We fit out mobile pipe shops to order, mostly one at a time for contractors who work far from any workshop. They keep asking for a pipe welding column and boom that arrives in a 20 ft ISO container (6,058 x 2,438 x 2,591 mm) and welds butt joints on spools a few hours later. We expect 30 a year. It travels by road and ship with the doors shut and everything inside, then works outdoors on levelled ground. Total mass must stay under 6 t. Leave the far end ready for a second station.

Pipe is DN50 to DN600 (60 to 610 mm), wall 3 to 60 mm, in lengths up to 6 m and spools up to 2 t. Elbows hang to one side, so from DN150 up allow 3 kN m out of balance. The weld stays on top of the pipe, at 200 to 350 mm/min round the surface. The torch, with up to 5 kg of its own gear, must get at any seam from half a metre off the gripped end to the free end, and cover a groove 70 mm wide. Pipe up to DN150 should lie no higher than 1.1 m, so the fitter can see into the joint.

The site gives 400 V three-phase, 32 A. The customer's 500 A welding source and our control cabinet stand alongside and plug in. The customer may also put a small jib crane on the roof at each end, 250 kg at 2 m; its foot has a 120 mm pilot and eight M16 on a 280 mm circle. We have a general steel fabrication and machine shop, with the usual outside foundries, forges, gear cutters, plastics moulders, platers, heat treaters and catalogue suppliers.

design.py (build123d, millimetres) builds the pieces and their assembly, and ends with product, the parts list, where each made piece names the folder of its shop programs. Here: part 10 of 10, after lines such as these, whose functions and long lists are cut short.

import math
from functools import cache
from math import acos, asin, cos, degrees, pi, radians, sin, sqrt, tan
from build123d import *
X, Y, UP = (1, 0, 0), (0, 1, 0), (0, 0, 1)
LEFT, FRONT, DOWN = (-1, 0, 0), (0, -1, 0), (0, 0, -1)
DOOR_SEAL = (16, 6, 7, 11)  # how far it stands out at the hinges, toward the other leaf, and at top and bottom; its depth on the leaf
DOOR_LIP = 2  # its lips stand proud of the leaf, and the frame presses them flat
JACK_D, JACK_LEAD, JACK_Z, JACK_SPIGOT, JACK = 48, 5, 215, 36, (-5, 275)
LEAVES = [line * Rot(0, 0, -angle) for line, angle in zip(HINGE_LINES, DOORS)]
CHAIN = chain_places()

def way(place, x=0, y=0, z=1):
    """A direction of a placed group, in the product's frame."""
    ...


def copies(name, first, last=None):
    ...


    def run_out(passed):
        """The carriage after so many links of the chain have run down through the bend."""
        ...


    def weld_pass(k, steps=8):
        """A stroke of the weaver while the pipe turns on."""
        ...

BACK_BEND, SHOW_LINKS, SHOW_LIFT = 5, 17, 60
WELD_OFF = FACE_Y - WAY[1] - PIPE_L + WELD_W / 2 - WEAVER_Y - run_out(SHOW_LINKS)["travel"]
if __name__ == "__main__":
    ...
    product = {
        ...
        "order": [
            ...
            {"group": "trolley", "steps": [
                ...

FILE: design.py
                {"put": ["@trolley wheel 2"], "from": DOWN, "travel": 130},
                {"group": "trolley wheel 3", "steps": [
                    {"put": ["Trolley wheel-3"]},
                    {"put": ["Wheel pin-3"], "from": X, "travel": 200},
                    {"put": ["Bearing 6204 inner ring-5", "Bearing 6204 outer ring-5"], "from": LEFT, "travel": 70},
                    {"put": ["Bearing 6204 inner ring-6", "Bearing 6204 outer ring-6"], "from": X, "travel": 70},
                ]},
                {"put": ["@trolley wheel 3"], "from": DOWN, "travel": 130},
                {"group": "trolley wheel 4", "steps": [
                    {"put": ["Trolley wheel-4"]},
                    {"put": ["Wheel pin-4"], "from": X, "travel": 200},
                    {"put": ["Bearing 6204 inner ring-7", "Bearing 6204 outer ring-7"], "from": LEFT, "travel": 70},
                    {"put": ["Bearing 6204 inner ring-8", "Bearing 6204 outer ring-8"], "from": X, "travel": 70},
                ]},
                {"put": ["@trolley wheel 4"], "from": DOWN, "travel": 130},
                {"put": ["Wheel nut-1", "Wheel nut-3", "Wheel nut-5", "Wheel nut-7"], "from": LEFT, "travel": 22},
                {"put": ["Wheel nut-2", "Wheel nut-4", "Wheel nut-6", "Wheel nut-8"], "from": X, "travel": 22},
                {"put": ["Brake screw-1"], "from": UP, "travel": 300},
                {"put": ["Handwheel-1"], "from": UP, "travel": 40},
                {"put": ["Handwheel set screw-1"], "from": X, "travel": 11},
                {"put": ["Brake screw-2"], "from": UP, "travel": 300},
                {"put": ["Handwheel-2"], "from": UP, "travel": 40},
                {"put": ["Handwheel set screw-2"], "from": X, "travel": 11},
                {"put": ["Jack thrust housing washer-1", "Jack thrust balls-1", "Jack thrust shaft washer-1"], "from": UP, "travel": 30},
                {"put": ["Jack nut-1"], "from": UP, "travel": 50},
                {"put": ["Jack bar-1"], "from": FRONT, "travel": 25},
                {"put": ["Jack bar-2"], "from": Y, "travel": 25},
                {"put": ["Jack screw-1"], "from": UP, "travel": 460},
                {"put": ["Jack key-1"], "from": [0.707107, 0.707107, 0], "travel": 45},
                {"put": ["Jack key nut-1"], "from": [0.707107, 0.707107, 0], "travel": 15},
                {"group": "cradle", "steps": [
                    {"put": ["Cradle floor-1"]},
                    {"put": ["Cradle boss-1"], "from": DOWN, "travel": 30},
                    {"put": ["Cradle side-1"], "from": FRONT, "travel": 30},
                    {"put": ["Cradle side-2"], "from": Y, "travel": 30},
                    {"put": ["Cradle end-1"], "from": LEFT, "travel": 30},
                    {"put": ["Cradle end-2"], "from": X, "travel": 30},
                ]},
                {"put": ["@cradle"], "from": UP, "travel": 70},
                {"put": ["Cradle screw-1"], "from": UP, "travel": 48},
                {"group": "pipe roller", "steps": [
                    {"put": ["Pipe roller-1"]},
                    {"put": ["Pipe roller pin-1"], "from": FRONT, "travel": 200},
                    {"put": ["Bearing 6205 inner ring-2", "Bearing 6205 outer ring-2"], "from": Y, "travel": 70},
                    {"put": ["Bearing 6205 inner ring-3", "Bearing 6205 outer ring-3"], "from": FRONT, "travel": 70},
                    {"put": ["Pipe roller circlip-1"], "from": Y, "travel": 60},
                    {"put": ["Pipe roller circlip-2"], "from": FRONT, "travel": 60},
                ]},
                {"put": ["@pipe roller"], "from": UP, "travel": 130},
                {"group": "pipe roller 2", "steps": [
                    {"put": ["Pipe roller-2"]},
                    {"put": ["Pipe roller pin-2"], "from": FRONT, "travel": 200},
                    {"put": ["Bearing 6205 inner ring-4", "Bearing 6205 outer ring-4"], "from": Y, "travel": 70},
                    {"put": ["Bearing 6205 inner ring-5", "Bearing 6205 outer ring-5"], "from": FRONT, "travel": 70},
                    {"put": ["Pipe roller circlip-3"], "from": Y, "travel": 60},
                    {"put": ["Pipe roller circlip-4"], "from": FRONT, "travel": 60},
                ]},
                {"put": ["@pipe roller 2"], "from": UP, "travel": 130},
            ]},
            {"put": ["@trolley"], "from": UP, "travel": 200},
            {"group": "carriage", "steps": [
                {"put": ["Deck-1"]},
                {"put": ["Axle beam-1", "Axle beam-2"], "from": DOWN, "travel": 40},
                {"put": ["End skirt-1"], "from": FRONT, "travel": 30},
                {"put": ["End skirt-2"], "from": Y, "travel": 30},
                {"put": ["Side skirt-1"], "from": LEFT, "travel": 30},
                {"put": ["Side skirt-2"], "from": X, "travel": 30},
                {"put": ["Switch shelf-1", "Switch shelf-2"], "from": DOWN, "travel": 60},
                {"put": ["Limit switch-3", "Limit switch-4"], "from": DOWN, "travel": 20},
                {"put": [*copies("Switch screw", 5, 8)], "from": DOWN, "travel": 26},
                {"put": ["Deck grommet-1"], "from": UP, "travel": 20},
                {"group": "rear axle", "steps": [
                    {"put": ["Axle-1"]},
                    {"put": ["Key 8x63-2"], "from": FRONT, "travel": 15},
                    {"put": ["Travel gearbox-1", "Travel worm wheel-1", "Travel worm-1", "Travel motor-1", "Travel motor cowl-1", "Travel rotor-1"], "from": LEFT, "travel": 450},
                    {"put": ["Torque plate-1"], "from": X, "travel": 300},
                    {"put": [*copies("Travel drive screw", 1, 3)], "from": LEFT, "travel": 28},
                    {"put": ["Key 8x25-1"], "from": FRONT, "travel": 15},
                    {"put": ["Sprocket-1"], "from": LEFT, "travel": 250},
                    {"put": ["Sprocket set screw-1"], "from": DOWN, "travel": 12},
                    {"put": ["Pillow block-1", "Pillow insert-1"], "from": X, "travel": 140},
                    {"put": ["Pillow block-2", "Pillow insert-2"], "from": LEFT, "travel": 140},
                    {"put": ["Grub screw-1", "Grub screw-2"], "from": DOWN, "travel": 9},
                    {"put": ["Key 6x40-1", "Key 6x40-2"], "from": FRONT, "travel": 15},
                    {"put": ["Carriage wheel-1"], "from": X, "travel": 70},
                    {"put": ["Carriage wheel-2"], "from": LEFT, "travel": 70},
                    {"put": ["Circlip-3"], "from": X, "travel": 30},
                    {"put": ["Circlip-4"], "from": LEFT, "travel": 30},
                ]},
                {"put": ["@rear axle"], "from": DOWN, "travel": 420},
                {"group": "front axle", "steps": [
                    {"put": ["Axle-2"]},
                    {"put": ["Key 8x25-2"], "from": FRONT, "travel": 15},
                    {"put": ["Sprocket-2"], "from": LEFT, "travel": 250},
                    {"put": ["Sprocket set screw-2"], "from": DOWN, "travel": 12},
                    {"put": ["Pillow block-3", "Pillow insert-3"], "from": X, "travel": 140},
                    {"put": ["Pillow block-4", "Pillow insert-4"], "from": LEFT, "travel": 140},
                    {"put": ["Grub screw-3", "Grub screw-4"], "from": DOWN, "travel": 9},
                    {"put": ["Key 6x40-3", "Key 6x40-4"], "from": FRONT, "travel": 15},
                    {"put": ["Carriage wheel-3"], "from": X, "travel": 70},
                    {"put": ["Carriage wheel-4"], "from": LEFT, "travel": 70},
                    {"put": ["Circlip-5"], "from": X, "travel": 30},
                    {"put": ["Circlip-6"], "from": LEFT, "travel": 30},
                ]},
                {"put": ["@front axle"], "from": DOWN, "travel": 420},
                {"put": [*copies("Pillow bolt", 1, 8)], "from": DOWN, "travel": 38},
                {"put": ["Torque plate screw-1", "Torque plate screw-2"], "from": UP, "travel": 38},
                {"put": ["Axle chain-1"], "in_place": "wound"},
                {"group": "chain guard", "steps": [
                    {"put": ["Chain guard-1"]},
                    {"put": ["Guard end-1"], "from": FRONT, "travel": 20},
                    {"put": ["Guard end-2"], "from": Y, "travel": 20},
                ]},
                {"put": ["@chain guard"], "from": DOWN, "travel": 200},
                {"put": ["Guard screw-9", "Guard screw-10"], "from": DOWN, "travel": 130},
            ]},
            {"put": ["@carriage"], "from": UP, "travel": 200},
            {"group": "column", "steps": [
                {"put": ["Column-1"]},
                {"put": ["Column foot-1"], "from": DOWN, "travel": 30},
                {"put": ["Lift stop-2"], "from": UP, "travel": 200},
                {"put": ["Column cap-1"], "from": UP, "travel": 30},
            ]},
            {"put": ["@column"], "from": UP, "travel": 60},
            {"put": [*copies("Column bolt", 1, 8)], "from": UP, "travel": 43},
            {"put": ["Guide strip-1", "Guide strip-2"], "from": FRONT, "travel": 30},
            {"put": [*copies("Strip screw", 1, 26)], "from": FRONT, "travel": 28},
            {"put": ["Steady shim-1"], "from": FRONT, "travel": 120},
            {"group": "screw steady", "steps": [
                {"put": ["Screw steady-1"]},
                {"put": ["Steady bush-1"], "from": UP, "travel": 40},
            ]},
            {"put": ["@screw steady"], "from": FRONT, "travel": 120},
            {"put": ["Steady screw-1", "Steady screw-2"], "from": Y, "travel": 28},
            {"group": "nut block 2", "steps": [
                {"put": ["Nut block-2"]},
                {"put": ["Boom lift nut-1"], "from": DOWN, "travel": 90},
                {"put": ["Nut set screw-2"], "from": Y, "travel": 20},
            ]},
            {"put": ["@nut block 2"], "from": FRONT, "travel": 140},
            {"group": "saddle", "steps": [
                {"put": ["Saddle back-1"]},
                {"put": ["Reach flag-1"], "from": FRONT, "travel": 20},
                {"put": [*copies("Guide stud", 1, 4), *copies("Guide roller", 1, 4)], "from": Y, "travel": 25},
                {"put": ["Saddle shelf-1", "Saddle shelf-2"], "from": FRONT, "travel": 30},
                {"put": [*copies("Shelf screw", 1, 4)], "from": Y, "travel": 38},
                {"put": ["Pinion bush-1"], "from": FRONT, "travel": 25},
            ]},
            {"put": ["@saddle"], "path": [[0, 0, -890], [0, -60, 0], [0, 0, 300]]},
            {"put": [*copies("Saddle nut screw", 1, 4)], "from": FRONT, "travel": 43},
            {"put": ["Boom lift screw-1"], "from": UP, "travel": 1400},
            {"put": ["Head dowel-3", "Head dowel-4"], "from": UP, "travel": 15},
            {"group": "bearing head 2", "steps": [
                {"put": ["Bearing head-2"]},
                {"put": ["Bearing 6205 inner ring-6", "Bearing 6205 outer ring-6"], "from": DOWN, "travel": 25},
            ]},
            {"put": ["@bearing head 2"], "from": UP, "travel": 200},
            {"put": ["Lift thrust housing washer-2", "Lift thrust balls-2", "Lift thrust shaft washer-2"], "from": UP, "travel": 170},
            {"put": ["Lock nut-2"], "from": UP, "travel": 150},
            {"put": ["Key 8x63-3"], "from": X, "travel": 15},
            {"put": ["Lift gearbox-2", "Lift worm wheel-2", "Lift worm-2", "Lift motor-2", "Lift motor cowl-2", "Lift rotor-2"], "from": UP, "travel": 140},
            {"put": [*copies("Lift drive screw", 4, 6)], "from": UP, "travel": 73},
            {"group": "dog 2", "steps": [
                {"put": ["Dog arm-2"]},
                {"put": ["Dog bolt-2"], "from": LEFT, "travel": 38},
                {"put": ["Dog nut-4"], "from": X, "travel": 20},
            ]},
            {"put": ["@dog 2"], "from": Y, "travel": 110},
            {"put": ["Dog arm screw-3", "Dog arm screw-4"], "from": FRONT, "travel": 38},
            {"put": ["Limit switch-5", "Limit switch-6"], "from": X, "travel": 20},
            {"put": [*copies("Switch screw", 9, 12)], "from": X, "travel": 26},
            {"put": ["Cable gland-1"], "from": LEFT, "travel": 15},
            {"put": ["Cable gland-2"], "from": Y, "travel": 15},
            {"group": "boom roller", "steps": [
                {"put": ["Boom roller-1"]},
                {"put": ["Boom roller pin-1"], "from": FRONT, "travel": 200},
                {"put": ["Bearing 6002 inner ring-1", "Bearing 6002 outer ring-1"], "from": Y, "travel": 70},
                {"put": ["Bearing 6002 inner ring-2", "Bearing 6002 outer ring-2"], "from": FRONT, "travel": 70},
            ]},
            {"put": ["@boom roller"], "from": FRONT, "travel": 160},
            {"group": "boom roller 2", "steps": [
                {"put": ["Boom roller-2"]},
                {"put": ["Boom roller pin-2"], "from": FRONT, "travel": 200},
                {"put": ["Bearing 6002 inner ring-3", "Bearing 6002 outer ring-3"], "from": Y, "travel": 70},
                {"put": ["Bearing 6002 inner ring-4", "Bearing 6002 outer ring-4"], "from": FRONT, "travel": 70},
            ]},
            {"put": ["@boom roller 2"], "from": FRONT, "travel": 160},
            {"group": "boom roller 3", "steps": [
                {"put": ["Boom roller-3"]},
                {"put": ["Boom roller pin-3"], "from": FRONT, "travel": 200},
                {"put": ["Bearing 6002 inner ring-5", "Bearing 6002 outer ring-5"], "from": Y, "travel": 70},
                {"put": ["Bearing 6002 inner ring-6", "Bearing 6002 outer ring-6"], "from": FRONT, "travel": 70},
            ]},
            {"put": ["@boom roller 3"], "from": FRONT, "travel": 160},
            {"group": "boom roller 4", "steps": [
                {"put": ["Boom roller-4"]},
                {"put": ["Boom roller pin-4"], "from": FRONT, "travel": 200},
                {"put": ["Bearing 6002 inner ring-7", "Bearing 6002 outer ring-7"], "from": Y, "travel": 70},
                {"put": ["Bearing 6002 inner ring-8", "Bearing 6002 outer ring-8"], "from": FRONT, "travel": 70},
            ]},
            {"put": ["@boom roller 4"], "from": FRONT, "travel": 160},
            {"put": ["Boom pad-1", "Boom pad-2"], "from": FRONT, "travel": 140},
            {"put": ["Reach pinion-1"], "from": FRONT, "travel": 160},
            {"group": "boom", "steps": [
                {"put": ["Boom-1"]},
                {"put": ["Boom cap-1"], "from": LEFT, "travel": 20},
                {"put": ["Boom cap-2"], "from": X, "travel": 20},
                {"put": ["Tray post-1", "Tray post-2"], "from": UP, "travel": 20},
                {"put": ["Cable tray-1"], "from": UP, "travel": 20},
                {"put": ["Rack-1"], "from": Y, "travel": 30},
                {"put": [*copies("Rack screw", 1, 4)], "from": Y, "travel": 33},
                {"put": ["Limit switch-8"], "from": Y, "travel": 20},
                {"put": ["Switch screw-15", "Switch screw-16"], "from": Y, "travel": 20},
                {"put": ["Cable gland-3", "Cable gland-4"], "from": DOWN, "travel": 15},
            ]},
            {"put": ["@boom"], "from": FRONT, "travel": 260},
            {"group": "saddle front", "steps": [
                {"put": ["Saddle front-1"]},
                {"put": ["Knob boss-1", "Knob boss-2"], "from": FRONT, "travel": 20},
                {"put": ["Pinion bush-2"], "from": Y, "travel": 25},
                {"put": ["Clamp pad-1", "Clamp pad-2"], "from": Y, "travel": 20},
            ]},
            {"put": ["@saddle front"], "from": FRONT, "travel": 130},
            {"put": [*copies("Front screw", 1, 4)], "from": FRONT, "travel": 33},
            {"put": ["Pin keeper-1", "Pin keeper-2"], "from": FRONT, "travel": 20},
            {"put": ["Keeper screw-1", "Keeper screw-2"], "from": FRONT, "travel": 28},
            {"put": [*copies("Roller set screw", 1, 4)], "from": UP, "travel": 53},
            {"put": [*copies("Roller lock nut", 1, 4)], "from": UP, "travel": 20},
            {"put": ["Clamp knob-1", "Clamp knob-2"], "from": FRONT, "travel": 45},
            {"put": ["Handwheel-3"], "from": FRONT, "travel": 40},
            {"put": ["Handwheel set screw-3"], "from": X, "travel": 11},
            {"group": "cross slide", "steps": [
                {"put": ["Slide hanger-1"]},
                {"put": ["Slide case-1", "Slide table-1", "Slide motor-1"], "from": FRONT, "travel": 30},
                {"put": copies("Slide foot screw", 1, 4), "from": Y, "travel": 19},
            ]},
            {"put": ["@cross slide"], "from": DOWN, "travel": 60},
            {"put": ["Hanger screw-1", "Hanger screw-2"], "from": DOWN, "travel": 19},
            {"put": ["Head arm-1"], "from": FRONT, "travel": 30},
            {"put": copies("Arm screw", 1, 4), "from": FRONT, "travel": 23},
            {"put": ["Slide case-2", "Slide table-2", "Slide motor-2"], "from": LEFT, "travel": 40},
            {"put": copies("Arm screw", 5, 8), "from": X, "travel": 23},
            {"group": "weaver", "steps": [
                {"put": ["Weaver plate-1"]},
                {"put": ["Drop plate-1"], "from": UP, "travel": 20},
                {"put": ["Drop screw-1", "Drop screw-2"], "from": DOWN, "travel": 23},
                {"put": ["Limit switch-7"], "from": DOWN, "travel": 20},
                {"put": ["Switch screw-13", "Switch screw-14"], "from": DOWN, "travel": 26},
                {"put": ["Weaver grommet-1"], "from": UP, "travel": 20},
                {"put": ["Weave rail-1", "Weave rail-2"], "from": DOWN, "travel": 20},
                {"put": [*copies("Mini rail screw", 1, 10)], "from": DOWN, "travel": 20},
                {"put": ["Mini block-1", "Mini block-2"], "from": FRONT, "travel": 150},
                {"group": "weave unit", "steps": [
                    {"put": ["Slide end-1"]},
                    {"put": ["Buffer-1"], "from": FRONT, "travel": 12},
                    {"put": ["Weave stepper-1", "Weave screw-1"], "from": Y, "travel": 260},
                    {"put": [*copies("Stepper screw", 1, 4)], "from": FRONT, "travel": 23},
                    {"group": "slider", "steps": [
                        {"put": ["Slider-1"]},
                        {"put": ["Weave nut-1"], "from": FRONT, "travel": 20},
                        {"put": ["Nut screw-1", "Nut screw-2"], "from": FRONT, "travel": 13},
                    ]},
                    {"put": ["@slider"], "from": FRONT, "travel": 230},
                ]},
                {"put": ["@weave unit"], "from": DOWN, "travel": 60},
                {"put": [*copies("Slider screw", 1, 8)], "from": DOWN, "travel": 36},
                {"group": "slide end", "steps": [
                    {"put": ["Slide end-2"]},
                    {"put": ["Buffer-2"], "from": Y, "travel": 12},
                ]},
                {"put": ["@slide end"], "from": DOWN, "travel": 60},
                {"put": [*copies("Slide end screw", 1, 4)], "from": UP, "travel": 19},
                {"put": ["Home flag-1"], "from": X, "travel": 30},
                {"put": ["Flag screw-1", "Flag screw-2"], "from": X, "travel": 13},
                {"group": "torch holder", "steps": [
                    {"put": ["Weaver shoe-1"]},
                    {"put": ["Torch rod-1"], "from": X, "travel": 50},
                    {"put": ["Shoe set screw-1"], "from": FRONT, "travel": 30},
                    {"put": ["Torch clamp-1"], "from": X, "travel": 30},
                    {"put": ["Clamp set screw-1"], "from": FRONT, "travel": 15},
                ]},
                {"put": ["@torch holder"], "from": DOWN, "travel": 30},
                {"put": [*copies("Shoe screw", 1, 4)], "from": DOWN, "travel": 35},
                {"put": ["Weaver cover-1"], "from": DOWN, "travel": 90},
                {"put": ["Cover screw-1", "Cover screw-2"], "from": LEFT, "travel": 11},
                {"put": ["Cover screw-3", "Cover screw-4"], "from": X, "travel": 11},
            ]},
            {"put": ["@weaver"], "from": LEFT, "travel": 40},
            {"put": [*copies("Arm screw", 9, 12)], "from": LEFT, "travel": 23},
            {"put": ["Torch neck-1", "Torch grip-1"], "from": UP, "travel": 60},
            {"put": ["Clamp screw-1"], "from": FRONT, "travel": 33},
            {"put": ["Torch nozzle-1"], "from": DOWN, "travel": 25},
            {"group": "control box", "steps": [
                {"put": ["Control box-1"]},
                {"put": [*copies("Standoff", 1, 8)], "from": Y, "travel": 15},
                {"put": ["Clinch nut-1", "Clinch nut-2"], "from": X, "travel": 10},
                {"put": ["Clinch nut-3", "Clinch nut-4"], "from": LEFT, "travel": 10},
                {"put": ["Clinch nut-5", "Clinch nut-6"], "from": UP, "travel": 10},
                {"put": ["Clinch nut-7", "Clinch nut-8"], "from": DOWN, "travel": 10},
                {"put": ["Earth stud-1"], "from": Y, "travel": 15},
                {"put": ["Earth terminal-2"], "from": FRONT, "travel": 15},
                {"put": ["Earth lock washer-2"], "from": FRONT, "travel": 15},
                {"put": ["Earth nut-1"], "from": FRONT, "travel": 20},
                {"put": ["Bow handle-1"], "from": X, "travel": 20},
                {"put": ["Handle screw-1", "Handle screw-2"], "from": LEFT, "travel": 13},
            ]},
            {"put": ["@control box"], "from": UP, "travel": 40},
            {"put": ["Box foot-1"], "from": UP, "travel": 15},
            {"put": ["Control box screw-1", "Control box screw-2"], "from": UP, "travel": 19},
            {"put": ["Duct bushing-1"], "from": UP, "travel": 20},
            {"put": ["Side bushing-1"], "from": LEFT, "travel": 10},
            {"put": ["Head board-1"], "from": FRONT, "travel": 160},
            {"put": [*copies("Board screw", 1, 6)], "from": FRONT, "travel": 11},
            {"put": ["Terminal strip-1"], "from": FRONT, "travel": 160},
            {"put": ["Board screw-7", "Board screw-8"], "from": FRONT, "travel": 11},
            {"group": "lid", "steps": [
                {"put": ["Control lid-1"]},
                {"put": ["Lid gasket-1"], "from": Y, "travel": 30},
                {"put": ["Earth stud-2"], "from": FRONT, "travel": 15},
                {"put": ["Earth terminal-3"], "from": Y, "travel": 15},
                {"put": ["Earth lock washer-3"], "from": Y, "travel": 15},
                {"put": ["Earth nut-2"], "from": Y, "travel": 20},
                {"put": ["Pilot lamp-1", "Pilot lamp-2"], "from": FRONT, "travel": 20},
                {"put": ["Speed knob-1"], "from": FRONT, "travel": 20},
                {"put": ["Width knob-1"], "from": FRONT, "travel": 20},
                {"put": ["Selector-1", "Selector-2"], "from": FRONT, "travel": 20},
                {"put": ["Start button-1"], "from": FRONT, "travel": 20},
                {"put": ["Stop button-1"], "from": FRONT, "travel": 20},
                {"put": ["Emergency stop-1"], "from": FRONT, "travel": 20},
                {"put": ["Lamp holder-1", "Lamp holder-2"], "from": Y, "travel": 20},
                {"put": ["Potentiometer-1", "Potentiometer-2"], "from": Y, "travel": 20},
                {"put": [*copies("Contact block", 1, 5)], "from": Y, "travel": 20},
                {"put": ["Keypad-1"], "from": FRONT, "travel": 20},
                {"put": ["Cover screw-5", "Cover screw-6"], "from": Y, "travel": 11},
            ]},
            {"put": ["@lid"], "from": FRONT, "travel": 70},
            {"put": ["Cover screw-7", "Cover screw-8"], "from": LEFT, "travel": 11},
            {"put": ["Cover screw-9", "Cover screw-10"], "from": X, "travel": 11},
            {"put": ["Cover screw-11", "Cover screw-12"], "from": DOWN, "travel": 11},
            {"put": ["Cover screw-13", "Cover screw-14"], "from": UP, "travel": 11},
            {"put": ["Feeder case-1", "Feeder skid-1", "Feeder drive-1"], "from": FRONT, "travel": 300},
            {"put": ["Gas valve-1"], "from": UP, "travel": 20},
            {"put": ["Cover screw-15", "Cover screw-16"], "from": UP, "travel": 40},
            {"put": [*copies("Deck screw", 1, 4)], "from": UP, "travel": 23},
            {"put": ["Terminal box-1"], "from": UP, "travel": 100},
            {"put": [*copies("Box screw", 5, 8)], "from": UP, "travel": 100},
            {"put": ["Earth terminal-4"], "from": UP, "travel": 15},
            {"put": ["Earth lock washer-4"], "from": UP, "travel": 15},
            {"put": ["Earth screw-2"], "from": UP, "travel": 13},
            {"put": ["Chain foot-1"], "from": UP, "travel": 350},
            {"put": ["Chain bracket screw-1", "Chain bracket screw-2"], "from": UP, "travel": 60},
            {"put": ["Chain head-1"], "from": UP, "travel": 70},
            {"put": ["Tow plate-1"], "from": UP, "travel": 30},
            {"put": [*copies("Deck screw", 5, 7)], "from": UP, "travel": 23},
            {"put": ["Chain bracket screw-3", "Chain bracket screw-4"], "from": UP, "travel": 17},
            *[{"put": [f"Chain link-{k + 1}"], "in_place": "opened"} for k in range(len(CHAIN))],  # the links are sprung onto each other's pins beforehand, and the chain is laid in whole
            {"group": "door", "steps": [
                {"put": ["Door panel-1"]},
                {"put": ["Door rail-1"], "from": DOWN, "travel": 30},
                {"put": ["Door rail-2"], "from": UP, "travel": 30},
                {"put": ["Door stile-1"], "from": [0.207912, 0.978148, 0], "travel": 30},
                {"put": ["Door stile-2"], "from": [-0.207912, -0.978148, 0], "travel": 30},
                {"put": [*copies("Hinge blade", 1, 4), *copies("Hinge lug", 1, 4)], "from": [0.207912, 0.978148, 0], "travel": 30},
                {"put": ["Handle retainer-1", "Retainer catch-1"], "from": way(LEAVES[0], 0, -1, 0), "travel": 30},
                {"put": copies("Rivet nut", 1, 4), "from": way(LEAVES[0], 0, -1, 0), "travel": 20},
                {"put": ["Lock bar-1", "Lock bracket-1", "Lock bracket-2"], "path": [way(LEAVES[0], 160, 0, 0), way(LEAVES[0], 0, -60, 0)]},
                {"put": copies("Lock bolt", 1, 4), "from": way(LEAVES[0], 0, -1, 0), "travel": 40},
            ]},
            {"put": ["@door"], "from": FRONT, "travel": 60},
            {"group": "door 2", "steps": [
                {"put": ["Door panel-2"]},
                {"put": ["Door rail-3"], "from": UP, "travel": 30},
                {"put": ["Door rail-4"], "from": DOWN, "travel": 30},
                {"put": ["Door stile-3"], "from": [-0.34202, 0.939693, 0], "travel": 30},
                {"put": ["Door stile-4"], "from": [0.34202, -0.939693, 0], "travel": 30},
                {"put": [*copies("Hinge blade", 5, 8), *copies("Hinge lug", 5, 8)], "from": [-0.34202, 0.939693, 0], "travel": 30},
                {"put": ["Handle retainer-2", "Retainer catch-2"], "from": way(LEAVES[1], 0, -1, 0), "travel": 30},
                {"put": copies("Rivet nut", 5, 8), "from": way(LEAVES[1], 0, -1, 0), "travel": 20},
                {"put": ["Lock bar-2", "Lock bracket-3", "Lock bracket-4"], "path": [way(LEAVES[1], 160, 0, 0), way(LEAVES[1], 0, -60, 0)]},
                {"put": copies("Lock bolt", 5, 8), "from": way(LEAVES[1], 0, -1, 0), "travel": 40},
            ]},
            {"put": ["@door 2"], "from": FRONT, "travel": 60},
            {"group": "door 3", "steps": [
                {"put": ["Door panel-3"]},
                {"put": ["Door rail-5"], "from": DOWN, "travel": 30},
                {"put": ["Door rail-6"], "from": UP, "travel": 30},
                {"put": ["Door stile-5"], "from": [0.819152, -0.573576, 0], "travel": 30},
                {"put": ["Door stile-6"], "from": [-0.819152, 0.573576, 0], "travel": 30},
                {"put": [*copies("Hinge blade", 9, 12), *copies("Hinge lug", 9, 12)], "from": [0.819152, -0.573576, 0], "travel": 30},
                {"put": ["Handle retainer-3", "Retainer catch-3"], "from": way(LEAVES[2], 0, -1, 0), "travel": 30},
                {"put": copies("Rivet nut", 9, 12), "from": way(LEAVES[2], 0, -1, 0), "travel": 20},
                {"put": ["Lock bar-3", "Lock bracket-5", "Lock bracket-6"], "path": [way(LEAVES[2], 160, 0, 0), way(LEAVES[2], 0, -60, 0)]},
                {"put": copies("Lock bolt", 9, 12), "from": way(LEAVES[2], 0, -1, 0), "travel": 40},
            ]},
            {"put": ["@door 3"], "from": Y, "travel": 60},
            {"group": "door 4", "steps": [
                {"put": ["Door panel-4"]},
                {"put": ["Door rail-7"], "from": UP, "travel": 30},
                {"put": ["Door rail-8"], "from": DOWN, "travel": 30},
                {"put": ["Door stile-7"], "from": [-0.422618, -0.906308, 0], "travel": 30},
                {"put": ["Door stile-8"], "from": [0.422618, 0.906308, 0], "travel": 30},
                {"put": [*copies("Hinge blade", 13, 16), *copies("Hinge lug", 13, 16)], "from": [-0.422618, -0.906308, 0], "travel": 30},
                {"put": ["Handle retainer-4", "Retainer catch-4"], "from": way(LEAVES[3], 0, -1, 0), "travel": 30},
                {"put": copies("Rivet nut", 13, 16), "from": way(LEAVES[3], 0, -1, 0), "travel": 20},
                {"put": ["Lock bar-4", "Lock bracket-7", "Lock bracket-8"], "path": [way(LEAVES[3], 160, 0, 0), way(LEAVES[3], 0, -60, 0)]},
                {"put": copies("Lock bolt", 13, 16), "from": way(LEAVES[3], 0, -1, 0), "travel": 40},
            ]},
            {"put": ["@door 4"], "from": Y, "travel": 60},
            *[{"put": [f"Door seal-{k + 1}"], "from": way(leaf, 0, 1, 0), "travel": DOOR_SEAL[3] + DOOR_LIP} for k, leaf in enumerate(LEAVES)],  # once the hinges are welded to the posts
            {"put": ["Pipe spool-1"], "from": FRONT, "travel": 200},
        ],
        "show": [
            {"move": {"lift": 250, "torch": 25, "chuck lift": SHOW_LIFT, "jack nut": -360 * SHOW_LIFT / JACK_LEAD}, "seconds": 0.8},
            *[{"move": run_out(k + 1), "seconds": 0.11, "steady": True} for k in range(SHOW_LINKS)],
            {"move": {"handwheel": 57.3, "cross": 120, "weave": WELD_OFF}, "seconds": 0.6},
            {"move": {"lift": SHOW_LIFT, "torch": -22}, "seconds": 0.7},
            *[{"move": weld_pass(k + 1), "seconds": 0.28, "steady": True} for k in range(8)],
        ],
        "carries": [{"on": ["Pipe roller-1", "Pipe roller-2"], "newtons": 20000}, {"on": ["Jaw-1", "Jaw-2"], "newtons": 10000}],
        "tolerances": {"together": [["Jaw block", "Faceplate"]]},  # these dowel holes are reamed through both pieces once they are set
        "spec": {
            "grams": 4750000,
            "volts": 400,
        },
    }
